**Background**
Builders of small robots and remote mowers want a ready-made rubber track undercarriage for hosts that are too light for excavator parts. We will supply it as a pair of separate, unpowered crawler modules. Customers join them with their own welded steel cross members and fit their own drive sprockets, motors and controls.

**Goals**
- Carry 50 kg on the pair over grass, soil and gravel, with a shock factor of three.
- Give at least 400 mm of flat track length on the ground per module.
- Hold a track tension of 300 N in each run, and keep the setting under shock.
- Allow tension to be set with ordinary spanners, and take up at least 1% of track creep.
- Allow a track change without cutting the module from its host.

**Constraints**
- Volume: 50 pairs a year, built to order.
- The track must suit customers' sprockets: 124 mm wide, 50 mm pitch, endless, sold in whole pitches. Its body is 9 mm thick and its cleats are 8 mm high. Inside are two rows of guide teeth, 20 mm high and 48 mm wide over both rows.
- Each module at most 760 mm long, 180 mm wide over everything that sticks out, and 240 mm high.
- The pair weighs at most 22 kg.
- Outdoor use in wet and grit, with no daily greasing.
- The maker is a general engineering shop with welding, cutting, machining, pressing and assembly. Its suppliers cover castings, mouldings, rubber goods, springs, steel stock, coatings, heat treatment, bearings and fasteners.

# The design

**Loads from the brief**

Each module carries 25 kg. With the shock factor that is 3 × 250 = 750 N on its frame, or 375 N an axle. The two track runs pull 2 × 300 = 600 N on each end axle. On uneven ground one wheel may take its axle's whole load, √(375² + 600²) = 707 N. If one axle takes the whole shock, it is √(750² + 600²) = 960 N. I size the axles for that.

**Decisions**

1. **Two axles 460 mm apart, no road wheels.** The wheels are 170 mm at the fixed end and 180 mm at the tension end. A 30-pitch track, 1,500 mm at its cord, fits them at this spacing. With 34 pitches the axles would be 561 mm apart and the module 770 mm long, over the limit. With 32 the module would still fit, but the unsupported lower run grows to 511 mm. With 28 the ground length falls to 411 mm, which leaves little margin. Road wheels would support the lower run, but they add axles and mass. I leave them out for grass, soil and gravel, with the limit given under the trade-offs.

2. **Wheels in pairs that straddle the guide teeth.** The gap between rims is 50 mm at the fixed end and 54 mm at the tension end, so the 48 mm rows have 1 and 3 mm a side.

3. **Bought nylon castor wheels.** The eight weigh 4 × 0.68 + 4 × 0.79 = 5.9 kg. The same shapes in steel would weigh about seven times as much and break the mass limit alone. Two hundred of each size a year don't justify our own mould.

4. **One central beam, not side plates.** Plates outside the wheels would need a tension screw each, set equally, and a plate would have to come off for every track change. A beam between the wheels leaves both sides open. It is S235 tube, 60 × 30 × 2 mm and 395 mm long. At midspan the shock gives 750 × 460 / 4 = 86,000 N·mm. Through a slot the section modulus is about 4,800 mm³, so the stress is 18 MPa.

5. **A screw-set slide, not a spring.** A spring would let a stone pass, but it can also yield under reverse drive and slacken the track. An M10 rod is clamped by two nuts in a lug on the slide and passes through a plain hole in the beam's lug. A nut on the tension-wheel side of that lug pushes the slide out. At 600 N it needs about 0.2 × 600 × 0.010 = 1.2 N·m. A second nut locks it.

6. **The slide is clamped, not just fitted.** Welded tubes vary too much for a close sliding fit. The slide, 30 × 25 × 2 mm, lies under the beam's roof and against its back wall. Two M8 flange bolts, 100 mm apart, run in slots and clamp the walls together. The tolerance falls into 1 mm at the front and 26 mm below.
   - The nearer bolt is 133 mm from the axle and must hold 375 × 233 / 100 = 874 N.
   - At 20 N·m a bolt pulls about 20 / (0.2 × 0.008) = 12.5 kN. With friction of 0.14 it holds about 1,750 N. If the tension axle takes the whole shock, the nearer bolt needs 750 × 233 / 100 = 1,750 N, which leaves friction alone no margin. But that load pushes the slide up, and after at most the slots' 1 mm of play the end of the beam's roof stops it. At full reach that end is 110 mm from the axle and 123 mm from the farther bolt, which then needs 750 × 110 / 123 = 671 N.
   - The slide's bending stress there is 375 × 133 / 1,600 = 31 MPa, or 62 MPa under the whole shock.

7. **Travel.** The slide runs out 4 mm from its free position to pull the track tight. The slots leave 11 mm more, which takes up 22 mm of track, or 1.5%. At that limit 138 mm of slide is still in the beam. Inward it has 60 mm for fitting the track, less about 2 mm where the lug's weld meets the beam's mouth.

8. **Stationary axles, pressed in.** Both are S355. The fixed axle sits in a flanged boss welded through the beam. The tension axle lies 8 mm below the slide's middle, so its 22 mm bore would break through the tube's underside; a solid block on the slide's nose carries it. Both bores are reamed after welding, so heat doesn't spoil the fit. Where its front journal begins, 1 mm inside the boss, the fixed axle sees 960 × 26 / 331 = 75 MPa. The thicker tension axle sees 43 MPa.

9. **Sealed bearings without preload.** Each wheel runs on two 6202 or two 6204 bearings with a spacer between the inner rings. The axle ends stand 0.6 mm proud of the bearings. The washers therefore seat on the axle, and tightening a bolt can't squeeze the bearings.

10. **Clearance under the teeth.** The beam lug's top corners are clipped. This leaves 7.5 mm to the teeth of a tight track, against 6 mm with square corners.

**Making 50 pairs a year**

- Beam: sawn tube; axle hole and slots milled in one setting, so they agree.
- Slide, nut strip and slide lug: sawn stock, drilled in jigs.
- Beam lug: laser-cut plate, because of its clipped outline, then drilled.
- Axle block: sawn flat bar with a milled spigot.
- Axles, boss, spacers and collar: turned from bar.
- Frame and slide: MAG welded in jigs, then oiled, except on the faces that the bolts clamp. They aren't painted, since the customer welds to the frame and friction holds the slide.
- Bought: tracks, wheels, bearings, rods, nuts, bolts and washers. The track comes endless from a track works, with its cord cured in.

There are no cables or hoses.

**Assembly and service**

1. Weld boss and lug to the beam, and ream the boss.
2. Bolt the nut strip inside the slide and weld it. Weld on block and lug, and ream the block.
3. Press both axles in from the back, up to their shoulders.
4. Clamp the rod in the slide lug and run on the adjusting nut. Push the slide in, then start the clamp bolts and lock nut.
5. Press the first bearing into each wheel, drop in the spacer and press in the second, pushing on outer rings only.
6. Fit the back wheels, with thread locker on their bolts. Draw the slide back and lay the track on from the front.
7. Fit the collar and front wheels, with thread locker on the axle bolts.
8. Run the slide out, hold it up against the roof, tighten the clamp bolts to 20 N·m, then the lock nut.

For a track change, slacken the slide and take off the two wheels on the outboard side. Either side can be opened.

**Check against the brief**

| Target | Verdict |
|---|---|
| 50 kg, shock factor three | Met by calculation for beam, slide and axles with the whole shock on one axle, at most 75 MPa nominal against 235 MPa yield; wheels, welds and side loads in turns to be tested |
| Ground length 400 mm | Met, 460 mm |
| 300 N a run | Slide lug's foot 600 × 24 / 213 = 68 MPa against 355 MPa yield; the tube walls under the lugs are to be worked out before release; the tension reached at 4 mm of pull is to be tested |
| Setting kept under shock | Met by calculation with the load shared by both axles, 874 N against 1,750 N at the nearer bolt; with all 750 N on the tension axle that bolt has no margin until the beam's roof stops the slide, which leaves 671 N for the farther bolt: the slide must be clamped up against the roof, and this tested |
| Spanner adjustment | Met, 13 and 16 mm |
| 1% creep | Met, 1.5% |
| Track change on the host | Met: two outboard wheels off, 58 mm of slide travel for slack |
| 124 mm track, 50 mm pitch | Met: 1,500 / 30 = 50 mm; body 9 mm, cleats 8 mm, teeth 20 mm high and 48 mm over both rows |
| 760 × 180 × 240 mm | Met: 684 mm at full reach, 163 mm over bolt heads, 218 mm high |
| 22 kg a pair | Estimated at 17.6 kg; a tally by volume gives up to 19.2 kg; to be weighed |
| Wet and grit, no greasing | To be tested; the bearings' lips are the only seals |
| 50 pairs a year | Stock sections and bought wheels suit it; shop hours and suppliers' lead times are to be worked out |

**Trade-offs and open points**

- A kerb edge between the axles can push the teeth 35 mm up to the beam. At the set tension that takes only about 4 × 300 × 35 / 460 = 91 N, rising as the cord stretches. Hosts that climb edges need rollers, which aren't in the model yet; customers are still to be asked whether theirs do.
- The screw gives no relief if a stone enters the track. On gravel this stays open: work out the overload on cord, axles and wheels before release, and add a guard or relief if they can't take it.
- There is no sprocket mount; the host must provide one, and guards for the open nips.
- Both modules are built to the same hand, so on one of them the clamp bolts face inboard. Cross members on that face must stay clear of the slots and bolt heads.
- Oil is only short-term rust protection; the customer must paint after welding. Lasting protection for the bare clamped faces is still to be chosen.

design.py (build123d, millimetres) builds the pieces and their assembly, and ends with product, the parts list, where each made piece names the folder of its shop programs. Its other words: bodies: what moves as one, the first standing still; joins: how the copies of a body hold; joints: a tree, each at 0 in the pose drawn; after: joints that move first; holds_by: the pair that keeps a setting, or hand, or load; stops: copies that meet at the end of a range; couples: gears, screws, belts and cables; followers: pushed along until they touch; rolls: how it runs on the floor; order: each copy with the way it comes from, and how far; show: about six seconds of the product at work; comes_out: pulls right out; along: threaded on before the wire is fixed; carries: the load of its use; yearly: how many are made in a year; spec: the ratings, loads, sizes and flows of such a product; tools: tool points with their payload; tolerances: datums, sizes and fits that matter, by piece.

FILE: design.py
"""Rubber track undercarriage: two unpowered modules, each a 124 mm belt on four nylon wheels, with a screw tensioner."""
import functools
import math
from types import SimpleNamespace

from build123d import *


# Layout. X runs toward the tension end; a module's origin is on the floor, midway between its axles.
AXLE_SPACING = 460
MODULES = {"near": (0, 0), "far": (-20, 495)}  # the two modules stand side by side, unconnected
TAKE_UP = 60  # travel of the slide back from where it stands
PULL_TIGHT = 4  # and on to where the belt runs: 0.8 mm draws the top run straight, the rest stretches the cord by 0.4%
WEAR_TAKE_UP = 15  # the slots reach so far on, for a belt that has crept by up to 1.5%
PAYLOAD_KG, SHOCK = 50, 3  # on the pair
BELT_PULL = 600  # newtons on the slide, both runs together

# Belt: the catalogue track 124 x 50 x 30, cured endless round its cord; it takes this outline on the wheels
BELT_W = 124
BELT_T = 9
PITCHES = 30  # 1500 mm at the cord
ARCH_Z = 201  # inner face of the top run, which the stiff belt holds above the wheels
ARCH_R = 350
CORD_DEPTH = 4.5  # pitch line, from the inner face
ROOT = 2  # cleats and lugs reach this far into the belt's body
FIRST_CLEAT = -2
CLEAT_H = 8
CLEAT_EDGE_R = 1.2
CLEAT_FOOT = 1.2  # height of the blend into the belt's body
VENT_Y, VENT_D, VENT_DEPTH = 17, 2, 0.5  # marks of the mould's vents, two on each bar and one on each tooth
CLEAT_ROWS = [(22, 0, 19, 10.5, CLEAT_H), (56, 21.5, 11.5, 4.5, CLEAT_H), (61, 23, 10, 8, 1.2)]  # y, sweep, root, top, height
LUG_H = 20
LUG_TIP_R = 5.5
LUG_EDGE_R = 1.5
LUG_FLANK = 23  # degrees
LUG_FOOT = (15, 5.5, 1.5)  # the flared foot: half length, height, height of its toe
LUG_ROOT_Y = (3, 24)
LUG_TIP_Y = (7.5, 18)

# Moulded nylon castor wheels, and what runs in them
WEB_T = 10
HUB_EDGE_R = 2
LEAD_IN = 0.8
SEAT_RELIEF = 1  # keeps the shoulder off seal and inner ring
SEAL_DEPTH, SEAL_GAP, RING_EDGE = 0.3, 0.1, 0.3
FIXED = SimpleNamespace(
    name="Fixed", wheel="Ribbed wheel", wheel_d=170, crown=0.5, edge_r=6, recess_d=134, hub_d=54, y=46, rim_w=42, hub_w=50,
    bearing=6202, bore=15, od=35, width=11, inner_d=21.4, seal_d=30.5, press=0.2,  # ball bearing 6202-2RS, tight in nylon that has taken up its moisture
    holder="Fixed boss", shaft_d=16, shoulder_d=20, sleeve_d=20, core_d=21,  # axle's seat and shoulder, spacer, bore round it
    bolt=8, pitch=1.25, tap_drill=6.8, head=(13, 5.3))  # ISO 4017 M8
TENSION = SimpleNamespace(
    name="Tension", wheel="Dished wheel", wheel_d=180, crown=1.5, edge_r=6, recess_d=148, hub_d=74, y=49, rim_w=44, hub_w=46,
    bearing=6204, bore=20, od=47, width=14, inner_d=28.6, seal_d=40.6, press=0.2,  # ball bearing 6204-2RS, tight in nylon that has taken up its moisture
    holder="Axle block", shaft_d=22, shoulder_d=28, sleeve_d=25, core_d=26,  # axle's seat and shoulder, spacer, bore round it
    bolt=10, pitch=1.5, tap_drill=8.5, head=(16, 6.4))  # ISO 4017 M10
RECESS_EDGE_R = 2
RECESS_SLOPE = 10  # ribbed wheel: walls and rib flanks, degrees
RECESS_COVE_R = 3
RIBS = 5
RIB_H = 6
RIB_W = 6
RIB_EDGE_R = 2
RIB_ANGLES = {"near": 13, "far": 52}
DISH_RIM_SLOPE, DISH_HUB_SLOPE = 25, 10  # dished wheel, degrees
DISH_RIM_R, DISH_HUB_R = 12, 8
HUB_RING_D, HUB_RING_H = 67, 1.5  # raised ring round the dished wheel's bearing

# Axle stacks
JOURNAL_PLAY = 0.01  # g6
SLEEVE_PLAY = 0.25
END_FLOAT = 0.6  # the axle stands proud of the bearings, so the washer seats on it and no bearing is preloaded
BOLT_L = 20
TAP_DEPTH, PILOT_DEPTH = 22, 28
AXLE_PRESS = 0.04  # s7 in H7: each axle is pressed home to its shoulder, in a bore that is reamed after welding
SEAT_LIMITS = {16: (0.028, 0.046), 22: (0.035, 0.056)}  # ISO 286 s7, over the seat's nominal diameter
SEAT_LEAD, SEAT_SHORT = 3, 1  # length of the taper that leads the seat in, and how far inside the bore it ends
SHOULDER_R, BORE_LEAD_IN = 0.4, 0.6
EDGE_BREAK = 0.3
THREAD_LEAD = 0.6
DRILL_POINT = 140  # degrees
WASHER_M8 = (8.4, 24, 2)  # ISO 7093
WASHER_M8_WIDE = (8.4, 30, 1.5)
WASHER_M10 = (10.5, 30, 2.5)  # ISO 7093

# Frame
WALL = 2
BEAM_H, BEAM_W, BEAM_R = 60, 30, 4
BEAM_L = 395
MOUTH_X = 135
SLIDE_H, SLIDE_W, SLIDE_R = 30, 25, 3
SLIDE_L = 230
BOSS_D, BOSS_FLANGE_D, BOSS_FLANGE_T, BOSS_NOSE_L = 24, 30, 3, 1  # sleeve for the fixed axle, welded to both walls of the beam
WELD_PLAY = 0.25  # the boss in its holes
BLOCK_L, BLOCK_W, BLOCK_H = 36, 30, 45  # bright flat bar on the slide's nose, which carries the tension axle
BLOCK_AXLE_X, BLOCK_AXLE_Z = 18, 19.5  # from its weld face and its underside
SPIGOT_L, SPIGOT_R, SPIGOT_PLAY = 8, 2, 0.8  # it pilots the block in the slide
# The slide lies under the beam's roof, and two bolts in slots clamp it flat to the back wall, whatever the tubes' tolerances.
# Each holds 1700 N by friction against 880 N in a shock, so the rod is not bent by the wheels' load
CLAMP_SPACING, CLAMP_EDGE = 100, 15  # between the bolts, and from the slide's tail
CLAMP_D, CLAMP_PITCH, CLAMP_L, CLAMP_TAP_DRILL, CLAMP_HOLE = 8, 1.25, 16, 6.8, 9  # flange bolt DIN 6921 M8, at 20 N m
CLAMP_AF, CLAMP_HEAD_H, CLAMP_FLANGE_D, CLAMP_FLANGE_T = 13, 8.1, 18, 1.2
SLOT_OVERRUN = 1  # past the slide's inner stop
STRIP_SETBACK = 3  # room for the nut strip's fillet weld in the slide's tail
POST_T, POST_W, POST_LEAD_IN = 8, 20, 0.5  # section of both tension lugs and of the nut strip
BEAM_LUG_X, BEAM_LUG_H = 94, 36
LUG_CLIP = (7, 9)  # its top corners are cut off so wide and so high, under the two rows of teeth
SLIDE_LUG_X, SLIDE_LUG_H = MOUTH_X + TAKE_UP, 36  # it stops the slide against the beam's mouth
BEAD_R, BEAD_STEP = 5.5, 4.5  # fillet weld round the beam lug, left as laid, and the spacing of its ripples
BEAD_H = 5  # where the spanner's jaw has to pass
RUN_R, RUN_H = 7, 2.5  # the same weld runs on along the beam's top to the mouth
ROD_D, ROD_PITCH, ROD_L, ROD_HOLE = 10, 1.5, 205, 11
ROD_X = 10  # its free end
ROD_RISE = 52  # above the beam's centre
NUT_AF, NUT_H = 16, 8.4  # ISO 4032 M10

# Worked out from the above
INNER_Z = CLEAT_H + BELT_T
FIXED.x, TENSION.x = -AXLE_SPACING / 2, AXLE_SPACING / 2
for hub in (FIXED, TENSION):
    hub.z = INNER_Z + hub.wheel_d / 2
    hub.arch = math.degrees(math.acos(1 - (ARCH_Z - INNER_Z - hub.wheel_d) / (ARCH_R - hub.wheel_d / 2)))
    hub.arch_run = (ARCH_R - hub.wheel_d / 2) * math.sin(math.radians(hub.arch))
    hub.spacer_l = hub.hub_w - 2 * hub.width
    hub.bearing_y = hub.y - hub.hub_w / 2
    hub.end_y = hub.y + hub.hub_w / 2 + END_FLOAT
FIXED.back_y, FIXED.front_y = BEAM_W / 2 + BOSS_FLANGE_T, FIXED.bearing_y  # the faces of boss and block, from the beam's middle
TENSION.back_y = TENSION.front_y = BLOCK_W / 2
COLLAR_L = TENSION.bearing_y - TENSION.front_y
BEAM_Z = FIXED.z
BEAM_END_X = MOUTH_X - BEAM_L
BEAM_AXLE_X = FIXED.x - BEAM_END_X
SLIDE_Y = BEAM_W / 2 - WALL - SLIDE_W / 2
SLIDE_Z = BEAM_Z + BEAM_H / 2 - WALL - SLIDE_H / 2
NOSE_X = TENSION.x - BLOCK_AXLE_X
TAIL_X = NOSE_X - SLIDE_L
BLOCK_Z = TENSION.z - BLOCK_AXLE_Z
SPIGOT_W, SPIGOT_H = SLIDE_W - 2 * WALL - SPIGOT_PLAY, SLIDE_H - 2 * WALL - SPIGOT_PLAY
SPIGOT_Z = SLIDE_Z - BLOCK_Z
CLAMPS = {"tail": CLAMP_EDGE, "mouth": CLAMP_EDGE + CLAMP_SPACING}  # from the slide's tail
STRIP_L = CLAMP_SPACING + 2 * (CLAMP_EDGE - STRIP_SETBACK)
SLOT_RUN = SLOT_OVERRUN + TAKE_UP + WEAR_TAKE_UP
SLOT_STARTS = [TAIL_X + x - TAKE_UP - SLOT_OVERRUN - BEAM_END_X for x in CLAMPS.values()]  # from the beam's end
ROD_Z = BEAM_Z + ROD_RISE
BEAM_LUG_HOLE = ROD_RISE - BEAM_H / 2
BEAM_LUG_SIDE = [(POST_W / 2, 0), (POST_W / 2, BEAM_LUG_H - LUG_CLIP[1]), (POST_W / 2 - LUG_CLIP[0], BEAM_LUG_H)]
SLIDE_LUG_HOLE = ROD_Z - SLIDE_Z - SLIDE_H / 2
NUT_RUN = SLIDE_LUG_X - BEAM_LUG_X - POST_T - 2 * NUT_H
ON_FLOOR = (Align.CENTER, Align.CENTER, Align.MIN)

# The belt's inner face, clockwise from under the fixed axle: (radius, degrees) is an arc, (None, mm) a straight.
BELT_PATH = [
    (FIXED.wheel_d / 2, 180 - FIXED.arch), (ARCH_R, FIXED.arch),
    (None, AXLE_SPACING - FIXED.arch_run - TENSION.arch_run),
    (ARCH_R, TENSION.arch), (TENSION.wheel_d / 2, 180 - TENSION.arch),
    (None, AXLE_SPACING)]
BELT_RUNS = [(radius + CORD_DEPTH) * math.radians(size) if radius else size for radius, size in BELT_PATH]
BELT_L = sum(BELT_RUNS)
PITCH = BELT_L / PITCHES


def tan(degrees):
    return math.tan(math.radians(degrees))


def on_belt(s, height=0.0, y=0.0):
    """The plane s along the cord and height outside the inner face: x along the belt, y outward."""
    s %= BELT_L
    point, way = Vector(FIXED.x, y, INNER_Z), Vector(-1, 0, 0)
    for (radius, size), run in zip(BELT_PATH, BELT_RUNS):
        share = size * min(s / run, 1)
        if radius:
            outward = way.rotate(Axis.Y, -90) * radius
            point, way = point - outward + outward.rotate(Axis.Y, share), way.rotate(Axis.Y, share)
        else:
            point += way * share
        s -= run
        if s <= 0:
            break
    return Plane(point + way.rotate(Axis.Y, -90) * height, x_dir=way, z_dir=(0, -1, 0))


def belt_outline(height):
    """The side view of all that lies within height of the belt's inner face."""
    def spot(s):
        point = on_belt(s, height).origin
        return point.X, point.Z

    with BuildSketch(Plane.XZ) as outline:
        with BuildLine():
            s = 0
            for (radius, _), run in zip(BELT_PATH, BELT_RUNS):
                if radius:
                    ThreePointArc(spot(s), spot(s + run / 2), spot(s + run))
                else:
                    Line(spot(s), spot(s + run))
                s += run
        make_face()
    return outline.sketch


@functools.cache
def cleat_section(root, top, height):
    foot = min(CLEAT_FOOT, height / 3)
    ankle = root / 2 - (root - top) / 2 * foot / height
    flank = [(ankle + foot + ROOT, -ROOT), (ankle, foot), (top / 2, height)]
    with BuildSketch() as section:
        Polygon(*flank, *[(-x, y) for x, y in flank[::-1]], align=None)
        fillet(section.vertices().group_by(Axis.Y)[-1], min(CLEAT_EDGE_R, height / 2))
    return section.sketch


def cleat(s):
    """A chevron: a straight middle bar and two tapering arms that trail along the belt."""
    rows = [(-y, *rest) for y, *rest in CLEAT_ROWS[::-1]] + CLEAT_ROWS
    with BuildPart() as chevron:
        loft([on_belt(s + sweep, BELT_T, y) * cleat_section(*sizes) for y, sweep, *sizes in rows], ruled=True)
        with Locations(*[on_belt(s, BELT_T + CLEAT_H, y) for y in (-VENT_Y, VENT_Y)]):
            Cylinder(VENT_D / 2, 2 * VENT_DEPTH, rotation=(90, 0, 0), mode=Mode.SUBTRACT)
    return chevron.part


def lug_pair():
    """Two guide teeth side by side; they point to -y, and z runs across the belt."""
    foot, flare, toe = LUG_FOOT
    apex = LUG_H - LUG_TIP_R + LUG_TIP_R / math.sin(math.radians(LUG_FLANK))
    waist = (apex - flare) * tan(LUG_FLANK)
    with BuildPart() as lugs:
        with BuildSketch() as side:
            with BuildLine():
                Polyline((-waist, -flare), (0, -apex), (waist, -flare))
                for way in (-1, 1):
                    TangentArc((way * waist, -flare), (way * foot, -toe), tangent=(way * tan(LUG_FLANK), 1))
                Polyline((-foot, -toe), (-foot, ROOT), (foot, ROOT), (foot, -toe))
            make_face()
            fillet(side.vertices().sort_by(Axis.Y)[0], LUG_TIP_R)
        extrude(amount=BELT_W / 2, both=True)
        with BuildSketch(Plane.YZ):
            ends = [[(-h, root + (tip - root) * h / LUG_H) for h in (-2 * ROOT, LUG_H + ROOT)] for root, tip in zip(LUG_ROOT_Y, LUG_TIP_Y)]
            Polygon(*ends[0][::-1], *ends[1], align=None)
            mirror(about=Plane.XZ)
        extrude(amount=PITCH / 2, both=True, mode=Mode.INTERSECT)
        cheeks = [face for face in lugs.faces().filter_by(GeomType.PLANE) if abs(face.normal_at().Z) > 0.9]
        fillet([edge for face in cheeks for edge in face.edges() if edge.center().Y < -flare], LUG_EDGE_R)
        with Locations(*[(0, -LUG_H, way * sum(LUG_TIP_Y) / 2) for way in (-1, 1)]):
            Cylinder(VENT_D / 2, 2 * VENT_DEPTH, rotation=(90, 0, 0), mode=Mode.SUBTRACT)
    return lugs.part


def make_track_belt():
    stations = [FIRST_CLEAT + k * PITCH for k in range(PITCHES)]
    lugs = lug_pair()
    features = [cleat(s) for s in stations] + [on_belt(s + PITCH / 2) * lugs for s in stations]
    with BuildPart() as belt:
        extrude(belt_outline(BELT_T), amount=BELT_W / 2, both=True)
        extrude(belt_outline(0), amount=BELT_W / 2, both=True, mode=Mode.SUBTRACT)
        add(features)
    return belt.part


def corners(sketch, *points):
    return [sketch.vertices().sort_by_distance((*point, 0))[0] for point in points]


def wheel_section(hub, rim_slope, hub_slope, rim_r, hub_r, ring_h=0):
    """Half the section of a wheel: x is the radius, y runs along the axle."""
    face, rim, floor, seat, foot = hub.hub_w / 2, hub.rim_w / 2, WEB_T / 2, (hub.od - hub.press) / 2, hub.spacer_l / 2
    hub_edge, recess_edge, tread_edge = (hub.hub_d / 2, face - ring_h), (hub.recess_d / 2, rim), (hub.wheel_d / 2 - hub.crown, rim)
    hub_root = (hub.hub_d / 2 + (face - ring_h - floor) * tan(hub_slope), floor)
    rim_root = (hub.recess_d / 2 - (rim - floor) * tan(rim_slope), floor)
    ring = [(HUB_RING_D / 2, face - ring_h), (HUB_RING_D / 2, face)] if ring_h else []
    with BuildSketch() as section:
        with BuildLine():
            TangentArc((hub.wheel_d / 2, 0), tread_edge, tangent=(0, 1))
            Polyline(tread_edge, recess_edge, rim_root, hub_root, hub_edge, *ring, (seat + LEAD_IN, face), (seat, face - LEAD_IN),
                     (seat, foot), (hub.seal_d / 2, foot), (hub.seal_d / 2, foot - SEAT_RELIEF), (hub.core_d / 2, foot - SEAT_RELIEF),
                     (hub.core_d / 2, 0), (hub.wheel_d / 2, 0))
        make_face()
        for point, radius in ((tread_edge, hub.edge_r), (recess_edge, RECESS_EDGE_R), (rim_root, rim_r), (hub_root, hub_r), (hub_edge, HUB_EDGE_R)):
            fillet(corners(section, point), radius)
        mirror(about=Plane.XZ)
    return Plane.XZ * section.sketch


def make_ribbed_wheel():
    top = WEB_T / 2 + RIB_H
    root = RIB_W / 2 + top * tan(RECESS_SLOPE)
    with BuildPart() as rib:
        with BuildSketch(Plane.YZ.offset(FIXED.hub_d / 2)) as flanks:
            Polygon((root, 0), (RIB_W / 2, top), (-RIB_W / 2, top), (-root, 0), align=None)
            fillet(flanks.vertices().group_by(Axis.Y)[-1], RIB_EDGE_R)
            mirror(about=Plane.XZ)
        extrude(amount=(FIXED.recess_d - FIXED.hub_d) / 2)
    section = wheel_section(FIXED, RECESS_SLOPE, RECESS_SLOPE, RECESS_COVE_R, RECESS_COVE_R)
    with BuildPart() as wheel:
        revolve(section, Axis.Z)
        with PolarLocations(0, RIBS):
            add(rib.part)
    return wheel.part


def make_dished_wheel():
    section = wheel_section(TENSION, DISH_RIM_SLOPE, DISH_HUB_SLOPE, DISH_RIM_R, DISH_HUB_R, HUB_RING_H)
    with BuildPart() as wheel:
        revolve(section, Axis.Z)
    return wheel.part


def box_tube(width, height, radius, length):
    """Hollow section along x from 0."""
    with BuildPart() as tube:
        with BuildSketch(Plane.YZ):
            RectangleRounded(width, height, radius)
            RectangleRounded(width - 2 * WALL, height - 2 * WALL, radius - WALL, mode=Mode.SUBTRACT)
        extrude(amount=length)
    return tube.part


def make_beam():
    tube = box_tube(BEAM_W, BEAM_H, BEAM_R, BEAM_L)
    with BuildPart() as beam:
        add(tube)
        with Locations(Plane.XZ), Locations((BEAM_AXLE_X, 0)):
            Hole((BOSS_D + WELD_PLAY) / 2)
        with BuildSketch(Plane.XZ), Locations(*[(x + SLOT_RUN / 2, SLIDE_Z - BEAM_Z) for x in SLOT_STARTS]):
            SlotCenterToCenter(SLOT_RUN, CLAMP_HOLE)
        extrude(amount=-BEAM_W / 2, mode=Mode.SUBTRACT)
    return beam.part


def make_fixed_boss():
    """Its flange stops on the beam's back wall; its nose, toward +z, bears on the front wheel's inner ring alone."""
    back, front, bore = -FIXED.back_y, FIXED.front_y, FIXED.shaft_d / 2
    with BuildPart() as boss:
        with BuildSketch(Plane.XZ):
            Polygon((bore + BORE_LEAD_IN, back), (BOSS_FLANGE_D / 2, back), (BOSS_FLANGE_D / 2, -BEAM_W / 2), (BOSS_D / 2, -BEAM_W / 2),
                    (BOSS_D / 2, front - BOSS_NOSE_L), (FIXED.shoulder_d / 2, front), (bore, front), (bore, back + BORE_LEAD_IN), align=None)
        revolve(axis=Axis.Z)
    return boss.part


def make_slide():
    tube = box_tube(SLIDE_W, SLIDE_H, SLIDE_R, SLIDE_L)
    with BuildPart() as slide:
        add(tube)
        with BuildSketch(Plane.XZ), Locations(*[(x, 0) for x in CLAMPS.values()]):
            Circle(CLAMP_HOLE / 2)
        extrude(amount=-SLIDE_W / 2, mode=Mode.SUBTRACT)
    return slide.part


def make_nut_strip():
    """Tapped for both clamp bolts; it lies inside the slide's back wall, at y = 0."""
    with BuildPart() as strip:
        Box(STRIP_L, POST_T, POST_W, align=(Align.MIN, Align.MAX, Align.CENTER))
        with Locations(*[Plane((x - STRIP_SETBACK, 0, 0), z_dir=(0, 1, 0)) for x in CLAMPS.values()]):
            CounterSinkHole(CLAMP_D / 2, CLAMP_HOLE / 2, counter_sink_angle=90)
    return strip.part


def make_axle_block():
    """Its weld face is at x = 0, and the axle enters from +y."""
    with BuildPart() as block:
        Box(BLOCK_L, BLOCK_W, BLOCK_H, align=(Align.MIN, Align.CENTER, Align.MIN))
        with BuildSketch(Plane.YZ), Locations((SLIDE_Y, SPIGOT_Z)):
            RectangleRounded(SPIGOT_W, SPIGOT_H, SPIGOT_R)
        extrude(amount=-SPIGOT_L)
        chamfer(block.faces().sort_by(Axis.X)[0].edges(), LEAD_IN)
        with Locations(Plane((BLOCK_AXLE_X, BLOCK_W / 2, BLOCK_AXLE_Z), z_dir=(0, 1, 0))):
            CounterSinkHole(TENSION.shaft_d / 2, TENSION.shaft_d / 2 + BORE_LEAD_IN, counter_sink_angle=90)
    return block.part


def post(outline, hole_z):
    """A tension lug; the rod enters at x = 0."""
    with BuildPart() as lug:
        with BuildSketch(Plane.YZ):
            Polygon(*outline, *[(-y, z) for y, z in outline[::-1]], align=None)
        extrude(amount=POST_T)
        with Locations(Plane((0, 0, hole_z), z_dir=(-1, 0, 0))):
            CounterSinkHole(ROD_HOLE / 2, ROD_HOLE / 2 + POST_LEAD_IN, counter_sink_angle=90)
    return lug.part


def make_beam_lug():
    return post(BEAM_LUG_SIDE, BEAM_LUG_HOLE)


def make_slide_lug():
    return post([(POST_W / 2, 0), (POST_W / 2, SLIDE_LUG_H)], SLIDE_LUG_HOLE)


def make_weld_bead():
    """Overlapping pools of filler round the beam lug, which stands at x = 0 to its thickness."""
    start, end = POST_T + BEAD_R, MOUTH_X - BEAM_LUG_X - RUN_R
    with BuildPart() as bead:
        with Locations((POST_T / 2, 0, BEAD_H - BEAD_R)), GridLocations(POST_T + 1, BEAD_STEP, 2, round(POST_W / BEAD_STEP) + 1):
            Sphere(BEAD_R)
        with Locations(((start + end) / 2, 0, RUN_H - RUN_R)), GridLocations(BEAD_STEP, 0, round((end - start) / BEAD_STEP) + 1, 1):
            Sphere(RUN_R, rotation=(0, 0, 90))
        Box(POST_T, POST_W, BEAM_LUG_H, align=(Align.MIN, Align.CENTER, Align.MIN), mode=Mode.SUBTRACT)
        with BuildSketch(Plane.YZ), Locations((0, -BEAM_H / 2)):
            RectangleRounded(BEAM_W, BEAM_H, BEAM_R)
        extrude(amount=BEAM_L, both=True, mode=Mode.SUBTRACT)
    return bead.part


def axle(hub):
    """Stationary axle, tapped at both ends. From the back, at -z: journal, shoulder, press seat, journal."""
    end, pilot, thread = hub.end_y, hub.tap_drill / 2, hub.bolt / 2
    journal, shoulder, seat = (hub.bore - JOURNAL_PLAY) / 2, hub.shoulder_d / 2, (hub.shaft_d + AXLE_PRESS) / 2
    tip = [(journal, end - LEAD_IN), (journal - LEAD_IN, end), (thread + EDGE_BREAK, end), (thread, end - EDGE_BREAK),
           (thread, end - TAP_DEPTH), (pilot, end - TAP_DEPTH), (pilot, end - PILOT_DEPTH), (0, end - PILOT_DEPTH - pilot / tan(DRILL_POINT / 2))]
    roots = [(journal, -hub.bearing_y), (seat, -hub.back_y)]
    with BuildPart() as shaft:
        with BuildSketch(Plane.XZ) as section:
            Polygon(*[(r, -z) for r, z in tip[::-1]], roots[0], (shoulder, -hub.bearing_y), (shoulder, -hub.back_y), roots[1],
                    (seat, hub.front_y - SEAT_SHORT - SEAT_LEAD), (journal, hub.front_y - SEAT_SHORT), *tip, align=None)
            fillet(corners(section, *roots), SHOULDER_R)
        revolve(axis=Axis.Z)
    return shaft.part


def make_fixed_axle():
    return axle(FIXED)


def make_tension_axle():
    return axle(TENSION)


def sleeve(hub, outside, length):
    with BuildPart() as ring:
        Cylinder(outside / 2, length, align=ON_FLOOR)
        Hole((hub.bore + SLEEVE_PLAY) / 2)
        chamfer(ring.edges().filter_by(GeomType.CIRCLE), EDGE_BREAK)
    return ring.part


def make_fixed_spacer():
    return sleeve(FIXED, FIXED.sleeve_d, FIXED.spacer_l)


def make_tension_spacer():
    return sleeve(TENSION, TENSION.sleeve_d, TENSION.spacer_l)


def make_tension_collar():
    """Stands the front wheel off the axle block, as the axle's shoulder does the back wheel."""
    return sleeve(TENSION, TENSION.shoulder_d, COLLAR_L)


def make_inner_ring(hub):
    with BuildPart() as ring:
        Cylinder(hub.inner_d / 2, hub.width, align=ON_FLOOR)
        Hole(hub.bore / 2)
        chamfer(ring.edges().filter_by(GeomType.CIRCLE).group_by(SortBy.RADIUS)[0], RING_EDGE)
    return ring.part


def make_outer_ring(hub):
    """With the balls and both lip seals, which lie a little below its faces."""
    with BuildPart() as ring:
        Cylinder(hub.od / 2, hub.width, align=ON_FLOOR)
        chamfer(ring.edges().filter_by(GeomType.CIRCLE), RING_EDGE)
        Hole((hub.inner_d + SEAL_GAP) / 2)
        with Locations((0, 0, 0), (0, 0, hub.width)):
            Cylinder(hub.seal_d / 2, 2 * SEAL_DEPTH, mode=Mode.SUBTRACT)
    return ring.part


def make_washer(hole, outside, thickness):
    with BuildPart() as washer:
        Cylinder(outside / 2, thickness, align=ON_FLOOR)
        fillet(washer.edges().filter_by(GeomType.CIRCLE).sort_by(Axis.Z)[-1], 0.2 * thickness)
        Hole(hole / 2)
    return washer.part


def hexagon(flats, height):
    with BuildPart() as prism:
        with BuildSketch():
            RegularPolygon(flats / 2, 6, major_radius=False)
        extrude(amount=height)
        with BuildSketch(Plane.XZ):
            drop = flats / 4 * tan(30)
            Polygon((0, 0), (flats / 2, 0), (0.75 * flats, drop), (0.75 * flats, height - drop), (flats / 2, height), (0, height), align=None)
        revolve(axis=Axis.Z, mode=Mode.INTERSECT)
    return prism.part


def make_bolt(hub):
    head = hexagon(*hub.head)
    with BuildPart() as bolt:
        add(head)
        Cylinder(hub.bolt / 2, BOLT_L, align=(Align.CENTER, Align.CENTER, Align.MAX))
        chamfer(bolt.edges().sort_by(Axis.Z)[0], THREAD_LEAD)
    return bolt.part


def make_clamp_bolt():
    head = hexagon(CLAMP_AF, CLAMP_HEAD_H)
    with BuildPart() as bolt:
        add(head)
        with BuildSketch(Plane.XZ):
            Polygon((0, -CLAMP_L), (CLAMP_D / 2 - THREAD_LEAD, -CLAMP_L), (CLAMP_D / 2, THREAD_LEAD - CLAMP_L), (CLAMP_D / 2, 0),
                    (CLAMP_FLANGE_D / 2, 0), (CLAMP_FLANGE_D / 2, CLAMP_FLANGE_T), (0, CLAMP_FLANGE_T + CLAMP_FLANGE_D / 2 * tan(25)), align=None)
        revolve(axis=Axis.Z)
    return bolt.part


def make_nut():
    blank = hexagon(NUT_AF, NUT_H)
    with BuildPart() as nut:
        add(blank)
        Hole(ROD_D / 2)
    return nut.part


def make_tension_rod():
    with BuildPart() as rod:
        Cylinder(ROD_D / 2, ROD_L, align=(Align.CENTER, Align.CENTER, Align.MAX))
        chamfer(rod.edges().filter_by(GeomType.CIRCLE), THREAD_LEAD)
    return rod.part


SIDES = {"front": -1, "back": 1}
STUBS = [(module, side) for module in MODULES for side in SIDES]
CLAMP_BOLTS = [(module, end) for module in MODULES for end in CLAMPS]


def at(module, x=0.0, y=0.0, z=0.0):
    return Location((MODULES[module][0] + x, MODULES[module][1] + y, z))


def on_axle(hub, module, side, y):
    """On an axle, y out from the beam's middle, with z pointing outward."""
    return at(module, hub.x, SIDES[side] * y, hub.z) * Rot(X=-90 * SIDES[side])


def on_rod(module, x):
    return at(module, x, 0, ROD_Z) * Rot(Y=90)


def bearing_places(hub):
    return [on_axle(hub, *stub, y) for stub in STUBS for y in (hub.bearing_y, hub.y + hub.spacer_l / 2)]


if __name__ == "__main__":
    belt, ribbed_wheel, dished_wheel = make_track_belt(), make_ribbed_wheel(), make_dished_wheel()
    beam, boss, beam_lug, fixed_axle = make_beam(), make_fixed_boss(), make_beam_lug(), make_fixed_axle()
    bead = make_weld_bead()
    slide, strip, block, slide_lug, tension_axle = make_slide(), make_nut_strip(), make_axle_block(), make_slide_lug(), make_tension_axle()
    rod, nut, clamp_bolt = make_tension_rod(), make_nut(), make_clamp_bolt()
    fixed_spacer, tension_spacer, tension_collar = make_fixed_spacer(), make_tension_spacer(), make_tension_collar()
    inner_6202, outer_6202 = make_inner_ring(FIXED), make_outer_ring(FIXED)
    inner_6204, outer_6204 = make_inner_ring(TENSION), make_outer_ring(TENSION)
    washer_m8, wide_washer_m8, washer_m10 = make_washer(*WASHER_M8), make_washer(*WASHER_M8_WIDE), make_washer(*WASHER_M10)
    bolt_m8, bolt_m10 = make_bolt(FIXED), make_bolt(TENSION)
    washer_t = {"near": WASHER_M8[2], "far": WASHER_M8_WIDE[2]}
    assembly = Compound(children=[
        *[at(m, BEAM_END_X, 0, BEAM_Z) * beam for m in MODULES],  # Beam
        *[on_axle(FIXED, m, "front", 0) * boss for m in MODULES],  # Fixed boss
        *[at(m, BEAM_LUG_X + POST_T, 0, BEAM_Z + BEAM_H / 2) * Rot(Z=180) * beam_lug for m in MODULES],  # Beam lug
        *[at(m, BEAM_LUG_X, 0, BEAM_Z + BEAM_H / 2) * bead for m in MODULES],  # Weld bead
        *[on_axle(FIXED, m, "front", 0) * fixed_axle for m in MODULES],  # Fixed axle
        *[at(m, TAIL_X, SLIDE_Y, SLIDE_Z) * slide for m in MODULES],  # Slide
        *[at(m, TAIL_X + STRIP_SETBACK, SLIDE_Y + SLIDE_W / 2 - WALL, SLIDE_Z) * strip for m in MODULES],  # Nut strip
        *[at(m, NOSE_X, 0, BLOCK_Z) * block for m in MODULES],  # Axle block
        *[at(m, SLIDE_LUG_X, 0, SLIDE_Z + SLIDE_H / 2) * slide_lug for m in MODULES],  # Slide lug
        *[on_axle(TENSION, m, "front", 0) * tension_axle for m in MODULES],  # Tension axle
        *[on_rod(m, ROD_X + ROD_L) * rod for m in MODULES],  # Tension rod
        *[on_rod(m, SLIDE_LUG_X - NUT_H) * nut for m in MODULES],  # Thrust nut
        *[on_rod(m, SLIDE_LUG_X + POST_T) * nut for m in MODULES],  # End nut
        *[on_rod(m, BEAM_LUG_X + POST_T) * nut for m in MODULES],  # Adjusting nut
        *[on_rod(m, BEAM_LUG_X - NUT_H) * nut for m in MODULES],  # Lock nut
        *[at(m, TAIL_X + CLAMPS[end], BEAM_W / 2, SLIDE_Z) * Rot(X=-90) * clamp_bolt for m, end in CLAMP_BOLTS],  # Clamp bolt
        *[at(m) * belt for m in MODULES],  # Track belt
        *[on_axle(FIXED, m, s, FIXED.y) * Rot(Z=RIB_ANGLES[m]) * ribbed_wheel for m, s in STUBS],  # Ribbed wheel
        *[on_axle(TENSION, m, s, TENSION.y) * dished_wheel for m, s in STUBS],  # Dished wheel
        *[place * inner_6202 for place in bearing_places(FIXED)],  # Inner ring 6202
        *[place * outer_6202 for place in bearing_places(FIXED)],  # Outer ring 6202
        *[place * inner_6204 for place in bearing_places(TENSION)],  # Inner ring 6204
        *[place * outer_6204 for place in bearing_places(TENSION)],  # Outer ring 6204
        *[on_axle(FIXED, m, s, FIXED.y - FIXED.spacer_l / 2) * fixed_spacer for m, s in STUBS],  # Fixed spacer
        *[on_axle(TENSION, m, s, TENSION.y - TENSION.spacer_l / 2) * tension_spacer for m, s in STUBS],  # Tension spacer
        *[on_axle(TENSION, m, "front", TENSION.front_y) * tension_collar for m in MODULES],  # Tension collar
        *[on_axle(FIXED, "near", s, FIXED.end_y) * washer_m8 for s in SIDES],  # Washer M8
        *[on_axle(FIXED, "far", s, FIXED.end_y) * wide_washer_m8 for s in SIDES],  # Wide washer M8
        *[on_axle(TENSION, m, s, TENSION.end_y) * washer_m10 for m, s in STUBS],  # Washer M10
        *[on_axle(FIXED, m, s, FIXED.end_y + washer_t[m]) * bolt_m8 for m, s in STUBS],  # Axle bolt M8
        *[on_axle(TENSION, m, s, TENSION.end_y + WASHER_M10[2]) * bolt_m10 for m, s in STUBS],  # Axle bolt M10
    ])


def point(module, x, y, z):
    return list(at(module, x, y, z).position)


def copy(piece, module, side=None):
    """The name of a module's copy of a piece, or of the one on that side of it."""
    return f"{piece}-{STUBS.index((module, side)) + 1 if side else list(MODULES).index(module) + 1}"


def rings(part, hub, module, side):
    """That part of a wheel's inner and outer bearing."""
    first = 2 * STUBS.index((module, side)) + 1
    return [f"{part} {hub.bearing}-{k}" for k in (first, first + 1)]


def stack(hub, module, side):
    """What stands still on one stub of an axle: spacer, washer, bolt."""
    washer = f"Wide washer M8-{list(SIDES).index(side) + 1}" if (hub, module) == (FIXED, "far") else copy(f"Washer M{hub.bolt}", module, side)
    return [copy(f"{hub.name} spacer", module, side), washer, copy(f"Axle bolt M{hub.bolt}", module, side)]


def wheel_name(hub, module, side):
    return f"{module} {side} {hub.name.lower()} wheel"


def clamp_copy(module, end):
    return f"Clamp bolt-{CLAMP_BOLTS.index((module, end)) + 1}"


def nut_angle(travel):
    return 360 * travel / ROD_PITCH


def both(joint, value):
    return {f"{module} {joint}": value for module in MODULES}


def clamps(value, modules=MODULES):
    return {f"{module} {end} clamp": value for module in modules for end in CLAMPS}


def released(module):
    """What is slackened before the slide can move."""
    return {f"{module} lock nut": UNLOCKED, **clamps(UNCLAMPED, [module])}


def wheel_steps(module, side):
    """Both wheels of one side: bearings and spacer go into each, then it goes on its axle."""
    out, back, steps = [0, SIDES[side], 0], [0, -SIDES[side], 0], []
    for hub in HUBS:
        spacer_copy, washer, bolt = stack(hub, module, side)
        inner, outer = map(list, zip(*(rings(part, hub, module, side) for part in BEARING_PARTS)))
        name = wheel_name(hub, module, side)
        steps += [
            {"group": name, "steps": [
                {"put": [copy(hub.wheel, module, side)]},
                {"put": inner, "from": back, "travel": 25},
                {"put": [spacer_copy], "from": out, "travel": 50},
                {"put": outer, "from": out, "travel": 25}]},
            {"put": ["@" + name], "from": out, "travel": 70},
            {"put": [washer], "from": out, "travel": 20},
            {"put": [bolt], "from": out, "travel": 30}]
    return steps


def module_steps(m):
    return [
        {"put": [copy("Beam", m)], "from": [0, 0, 1], "travel": 100},
        {"put": [copy("Fixed boss", m)], "from": [0, 1, 0], "travel": 50},
        {"put": [copy("Beam lug", m)], "from": [0, 0, 1], "travel": 30},
        {"put": [copy("Weld bead", m)], "in_place": "poured"},  # laid by the torch
        {"put": [copy("Fixed axle", m)], "from": [0, 1, 0], "travel": 100},
        {"group": f"{m} slide", "steps": [
            {"put": [copy("Slide", m)]},
            {"put": [copy("Nut strip", m)], "from": [-1, 0, 0], "travel": 140},
            {"put": [copy("Axle block", m)], "from": [1, 0, 0], "travel": 20},
            {"put": [copy("Slide lug", m)], "from": [0, 0, 1], "travel": 30},
            {"put": [copy("Tension axle", m)], "from": [0, 1, 0], "travel": 100},
            {"put": [copy("Tension rod", m)], "from": [-1, 0, 0], "travel": 30},
            {"put": [copy("End nut", m)], "from": [1, 0, 0], "travel": 20},
            {"put": [copy("Thrust nut", m)], "from": [-1, 0, 0], "travel": 210},
            {"put": [copy("Adjusting nut", m)], "from": [-1, 0, 0], "travel": 110}]},
        {"put": [f"@{m} slide"], "from": [1, 0, 0], "travel": 170},
        {"put": [clamp_copy(m, end) for end in CLAMPS], "from": [0, 1, 0], "travel": 25},
        {"put": [copy("Lock nut", m)], "from": [-1, 0, 0], "travel": 100},
        *wheel_steps(m, "back"),
        {"put": [copy("Track belt", m)], "from": [0, -1, 0], "travel": 150},  # it goes on slack, with the slide run back
        {"put": [copy("Tension collar", m)], "from": [0, -1, 0], "travel": 70},
        *wheel_steps(m, "front")]


HUBS = (FIXED, TENSION)
UNLOCKED = -1440  # the lock nut, backed off four turns
UNCLAMPED = 180  # the clamp bolts, backed off half a turn
SLIDE_PIECES = ("Slide", "Nut strip", "Axle block", "Slide lug", "Tension axle", "Tension collar", "Tension rod", "Thrust nut", "End nut")
BEARING_PARTS = {"Inner ring": "steel", "Outer ring": "blackened steel"}
WHEELS = [(hub, module, side) for module, side in STUBS for hub in HUBS]
STEEL, STRONG_STEEL, MILL_SCALE = "mild steel S235", "structural steel S355", "#45464c steel"
product = {
    "name": "Rubber track undercarriage, 124 mm",
    "yearly": 50,
    "pieces": {
        "Beam": {"folder": "beam", "material": STEEL, "finish": MILL_SCALE},
        "Fixed boss": {"folder": "fixed_boss", "material": STRONG_STEEL, "finish": "steel"},
        "Beam lug": {"folder": "beam_lug", "material": STRONG_STEEL, "finish": MILL_SCALE},
        "Fixed axle": {"folder": "fixed_axle", "material": STRONG_STEEL, "finish": "steel"},
        "Slide": {"folder": "slide", "material": STEEL, "finish": MILL_SCALE},
        "Nut strip": {"folder": "nut_strip", "material": STRONG_STEEL, "finish": MILL_SCALE},
        "Axle block": {"folder": "axle_block", "material": STRONG_STEEL, "finish": "steel"},
        "Slide lug": {"folder": "slide_lug", "material": STRONG_STEEL, "finish": MILL_SCALE},
        "Tension axle": {"folder": "tension_axle", "material": STRONG_STEEL, "finish": "steel"},
        "Fixed spacer": {"folder": "fixed_spacer", "material": STEEL, "finish": "steel"},
        "Tension spacer": {"folder": "tension_spacer", "material": STEEL, "finish": "steel"},
        "Tension collar": {"folder": "tension_collar", "material": STEEL, "finish": "steel"},
        # The track is sold alone, by width, pitch and length, and comes from a track works with its cord cured in.
        "Track belt": {"bought": f"rubber track {BELT_W} x {PITCH:.0f} x {PITCHES}, endless, V tread, polyester cord, 65 Shore A",
                       "material": "rubber NR", "finish": "#35373c rubber", "grams": 2820},
        **{hub.wheel: {"bought": f"moulded nylon castor wheel {hub.wheel_d} x {hub.rim_w}, conditioned, seats for two {hub.bearing}",
                       "material": "PA6", "finish": finish, "grams": grams}
           for hub, finish, grams in ((FIXED, "#e0d99c plastic", 680), (TENSION, "#e3dcb4 plastic", 790))},
        "Weld bead": {"bought": "MAG filler wire ER70S-6, as laid", "material": "mild steel", "finish": "steel", "grams": 14},
        "Tension rod": {"bought": f"ROD M{ROD_D}x{ROD_L}", "finish": "blackened steel"},
        **{f"{job} nut": {"bought": "ISO4032 M10", "finish": "blackened steel"} for job in ("Thrust", "End", "Adjusting", "Lock")},
        **{f"{part} {size}": {"bought": f"BEARING {size}", "finish": finish} for size in (6202, 6204) for part, finish in BEARING_PARTS.items()},
        "Washer M8": {"bought": "large or penny washer ISO7093 M8, 24 x 2, zinc steel", "material": "mild steel", "finish": "zinc steel", "grams": 6.2},
        "Wide washer M8": {"bought": "large or penny washer M8, 30 x 1.5, zinc steel", "material": "mild steel", "finish": "zinc steel", "grams": 7.7},
        "Washer M10": {"bought": "large or penny washer ISO7093 M10, 30 x 2.5, zinc steel", "material": "mild steel", "finish": "zinc steel", "grams": 12.2},
        "Clamp bolt": {"bought": "hex flange bolt M8 x 16, class 8.8, zinc plated, DIN 6921", "material": "steel, class 8.8", "finish": "zinc steel", "grams": 15.9,
                       "threads": [{"male": True, "d": CLAMP_D, "pitch": CLAMP_PITCH, "from": [0, 0, -2 * CLAMP_PITCH], "to": [0, 0, -CLAMP_L]}]},
        "Axle bolt M8": {"bought": "ISO4017 M8x20", "finish": "blackened steel"},
        "Axle bolt M10": {"bought": "ISO4017 M10x20", "finish": "blackened steel"},
    },
    "bodies": {
        "frame": [copy("Beam", m) for m in MODULES],
        **{f"{m} slide": [copy(piece, m) for piece in SLIDE_PIECES]
           + [c for s in SIDES for c in stack(TENSION, m, s) + rings("Inner ring", TENSION, m, s)] for m in MODULES},
        **{f"{m} {piece.lower()}": [copy(piece, m)] for m in MODULES for piece in ("Adjusting nut", "Lock nut")},
        **{f"{m} {end} clamp": [clamp_copy(m, end)] for m, end in CLAMP_BOLTS},
        **{wheel_name(*w): [copy(w[0].wheel, *w[1:]), *rings("Outer ring", *w)] for w in WHEELS},
    },
    "joins": [
        # MAG fillet welds
        *[[copy(piece, m), copy("Beam", m), "weld"] for m in MODULES for piece in ("Fixed boss", "Beam lug", "Weld bead")],
        *[[copy("Weld bead", m), copy("Beam lug", m), "weld"] for m in MODULES],
        *[[copy(piece, m), copy("Slide", m), "weld"] for m in MODULES for piece in ("Nut strip", "Axle block", "Slide lug")],
        *[[copy(f"{hub.name} axle", m), copy(hub.holder, m), "press"] for m in MODULES for hub in HUBS],
        *[[copy(f"Axle bolt M{hub.bolt}", m, s), copy(f"{hub.name} axle", m), "glue"] for hub, m, s in WHEELS],  # medium thread locker
        # Each outer ring also stands on a shoulder, so a seat that heat or wet has eased keeps its wheel.
        *[[ring, copy(w[0].wheel, *w[1:]), "press"] for w in WHEELS for ring in rings("Outer ring", *w)],
    ],
    "tolerances": {
        f"{hub.name} axle": {"general": "ISO 2768-mK", "features": [
            {"at": [(hub.shaft_d + AXLE_PRESS) / 2, 0, 0], "size": [round(limit - AXLE_PRESS, 3) for limit in SEAT_LIMITS[hub.shaft_d]]}]}
        for hub in HUBS},
    "joints": [
        *[{"name": f"{m} tension", "type": "slide", "on": "frame", "moves": f"{m} slide", "at": point(m, MOUTH_X, SLIDE_Y, SLIDE_Z), "axis": [1, 0, 0],
           "range": [-TAKE_UP, PULL_TIGHT], "after": released(m), "holds_by": [copy("Adjusting nut", m), copy("Beam lug", m)]} for m in MODULES],
        *[{"name": f"{m} adjusting nut", "type": "screw", "on": f"{m} slide", "moves": f"{m} adjusting nut", "at": point(m, BEAM_LUG_X + POST_T, 0, ROD_Z), "axis": [1, 0, 0],
           "pitch": ROD_PITCH, "range": [nut_angle(-PULL_TIGHT), nut_angle(NUT_RUN)], "after": released(m)} for m in MODULES],
        *[{"name": f"{m} lock nut", "type": "screw", "on": f"{m} slide", "moves": f"{m} lock nut", "at": point(m, BEAM_LUG_X, 0, ROD_Z), "axis": [1, 0, 0],
           "pitch": ROD_PITCH, "range": [nut_angle(ROD_X - BEAM_LUG_X), 0], "comes_out": True} for m in MODULES],
        *[{"name": f"{m} {end} clamp", "type": "screw", "on": f"{m} slide", "moves": f"{m} {end} clamp", "at": point(m, TAIL_X + CLAMPS[end], BEAM_W / 2, SLIDE_Z), "axis": [0, 1, 0],
           "pitch": CLAMP_PITCH, "range": [0, 360 * (CLAMP_L - 2 * WALL) / CLAMP_PITCH], "comes_out": True} for m, end in CLAMP_BOLTS],
        *[{"name": wheel_name(hub, m, s), "type": "hinge", "on": "frame" if hub is FIXED else f"{m} slide", "moves": wheel_name(hub, m, s),
           "at": point(m, hub.x, SIDES[s] * hub.y, hub.z), "axis": [0, 1, 0]} for hub, m, s in WHEELS],
    ],
    "stops": [
        # Outward the belt's cord ends the travel; slots and rod are long enough to follow a belt that has crept
        *[{"joint": f"{m} tension", "at": PULL_TIGHT, "between": [copy("Dished wheel", m, "front"), copy("Track belt", m)]} for m in MODULES],
        # The slide lug's fillet weld meets the mouth about 2 mm before the lug would
        *[{"joint": f"{m} tension", "at": -TAKE_UP, "between": [copy("Slide lug", m), copy("Beam", m)]} for m in MODULES],
        *[{"joint": f"{m} adjusting nut", "at": nut_angle(NUT_RUN), "between": [copy("Adjusting nut", m), copy("Thrust nut", m)]} for m in MODULES],
    ],
    "couples": [  # the belt turns all four wheels of its module
        *[{"follows": wheel_name(follower, m, s), "drive": wheel_name(driver, m, d), "between": [copy(follower.wheel, m, s), copy(driver.wheel, m, d)], "belt": copy("Track belt", m)}
          for m in MODULES for follower, s, driver, d in ((TENSION, "front", FIXED, "front"), (TENSION, "back", FIXED, "front"), (FIXED, "back", TENSION, "back"))],
    ],
    # The belt presses the slide back until the adjusting nut bears on the beam lug.
    "followers": [{"joint": f"{m} tension", "between": [copy("Adjusting nut", m), copy("Beam lug", m)], "toward": -1} for m in MODULES],
    # The modules come without motors, so there are no drives, cables or boards.
    "rolls": {"along": [1, 0, 0], "wheels": [[wheel_name(FIXED, m, "front"), copy("Ribbed wheel", m, "front")] for m in MODULES]},
    "order": [step for m in list(MODULES)[::-1] for step in module_steps(m)],
    "show": [
        {"move": {**both("lock nut", UNLOCKED), **clamps(UNCLAMPED)}, "seconds": 0.4},
        {"move": both("adjusting nut", nut_angle(40)), "seconds": 0.9},
        {"move": both("adjusting nut", nut_angle(-PULL_TIGHT)), "seconds": 1.1},
        {"move": {**clamps(0), **both("lock nut", nut_angle(-PULL_TIGHT))}, "seconds": 0.4},
        {"move": {"roll": -AXLE_SPACING}, "seconds": 1.7},
        {"move": {"roll": 0}, "seconds": 1.7},
    ],
    "tools": [{"on": copy("Beam", m), "at": point(m, 0, 0, BEAM_Z), "payload_kg": PAYLOAD_KG / 2} for m in MODULES],
    "carries": [{"on": [copy("Beam", m) for m in MODULES], "newtons": 10 * PAYLOAD_KG}],
    "spec": {
        "grams": 17600,
        "size": [690, None, 218],
        "work": [{"drive": f"{m} adjusting nut", "by": "hand", "out": f"{m} tension", "travel": TAKE_UP + PULL_TIGHT, "newtons": BELT_PULL} for m in MODULES],
        "loads": [
            *[{"on": copy("Beam", m), "newtons": SHOCK * 10 * PAYLOAD_KG / 2, "way": [0, 0, -1], "at": point(m, 0, 0, BEAM_Z + BEAM_H / 2)} for m in MODULES],
            *[{"on": copy("Tension axle", m), "newtons": BELT_PULL, "way": [-1, 0, 0], "at": point(m, TENSION.x, 0, TENSION.z)} for m in MODULES]],
    },
}
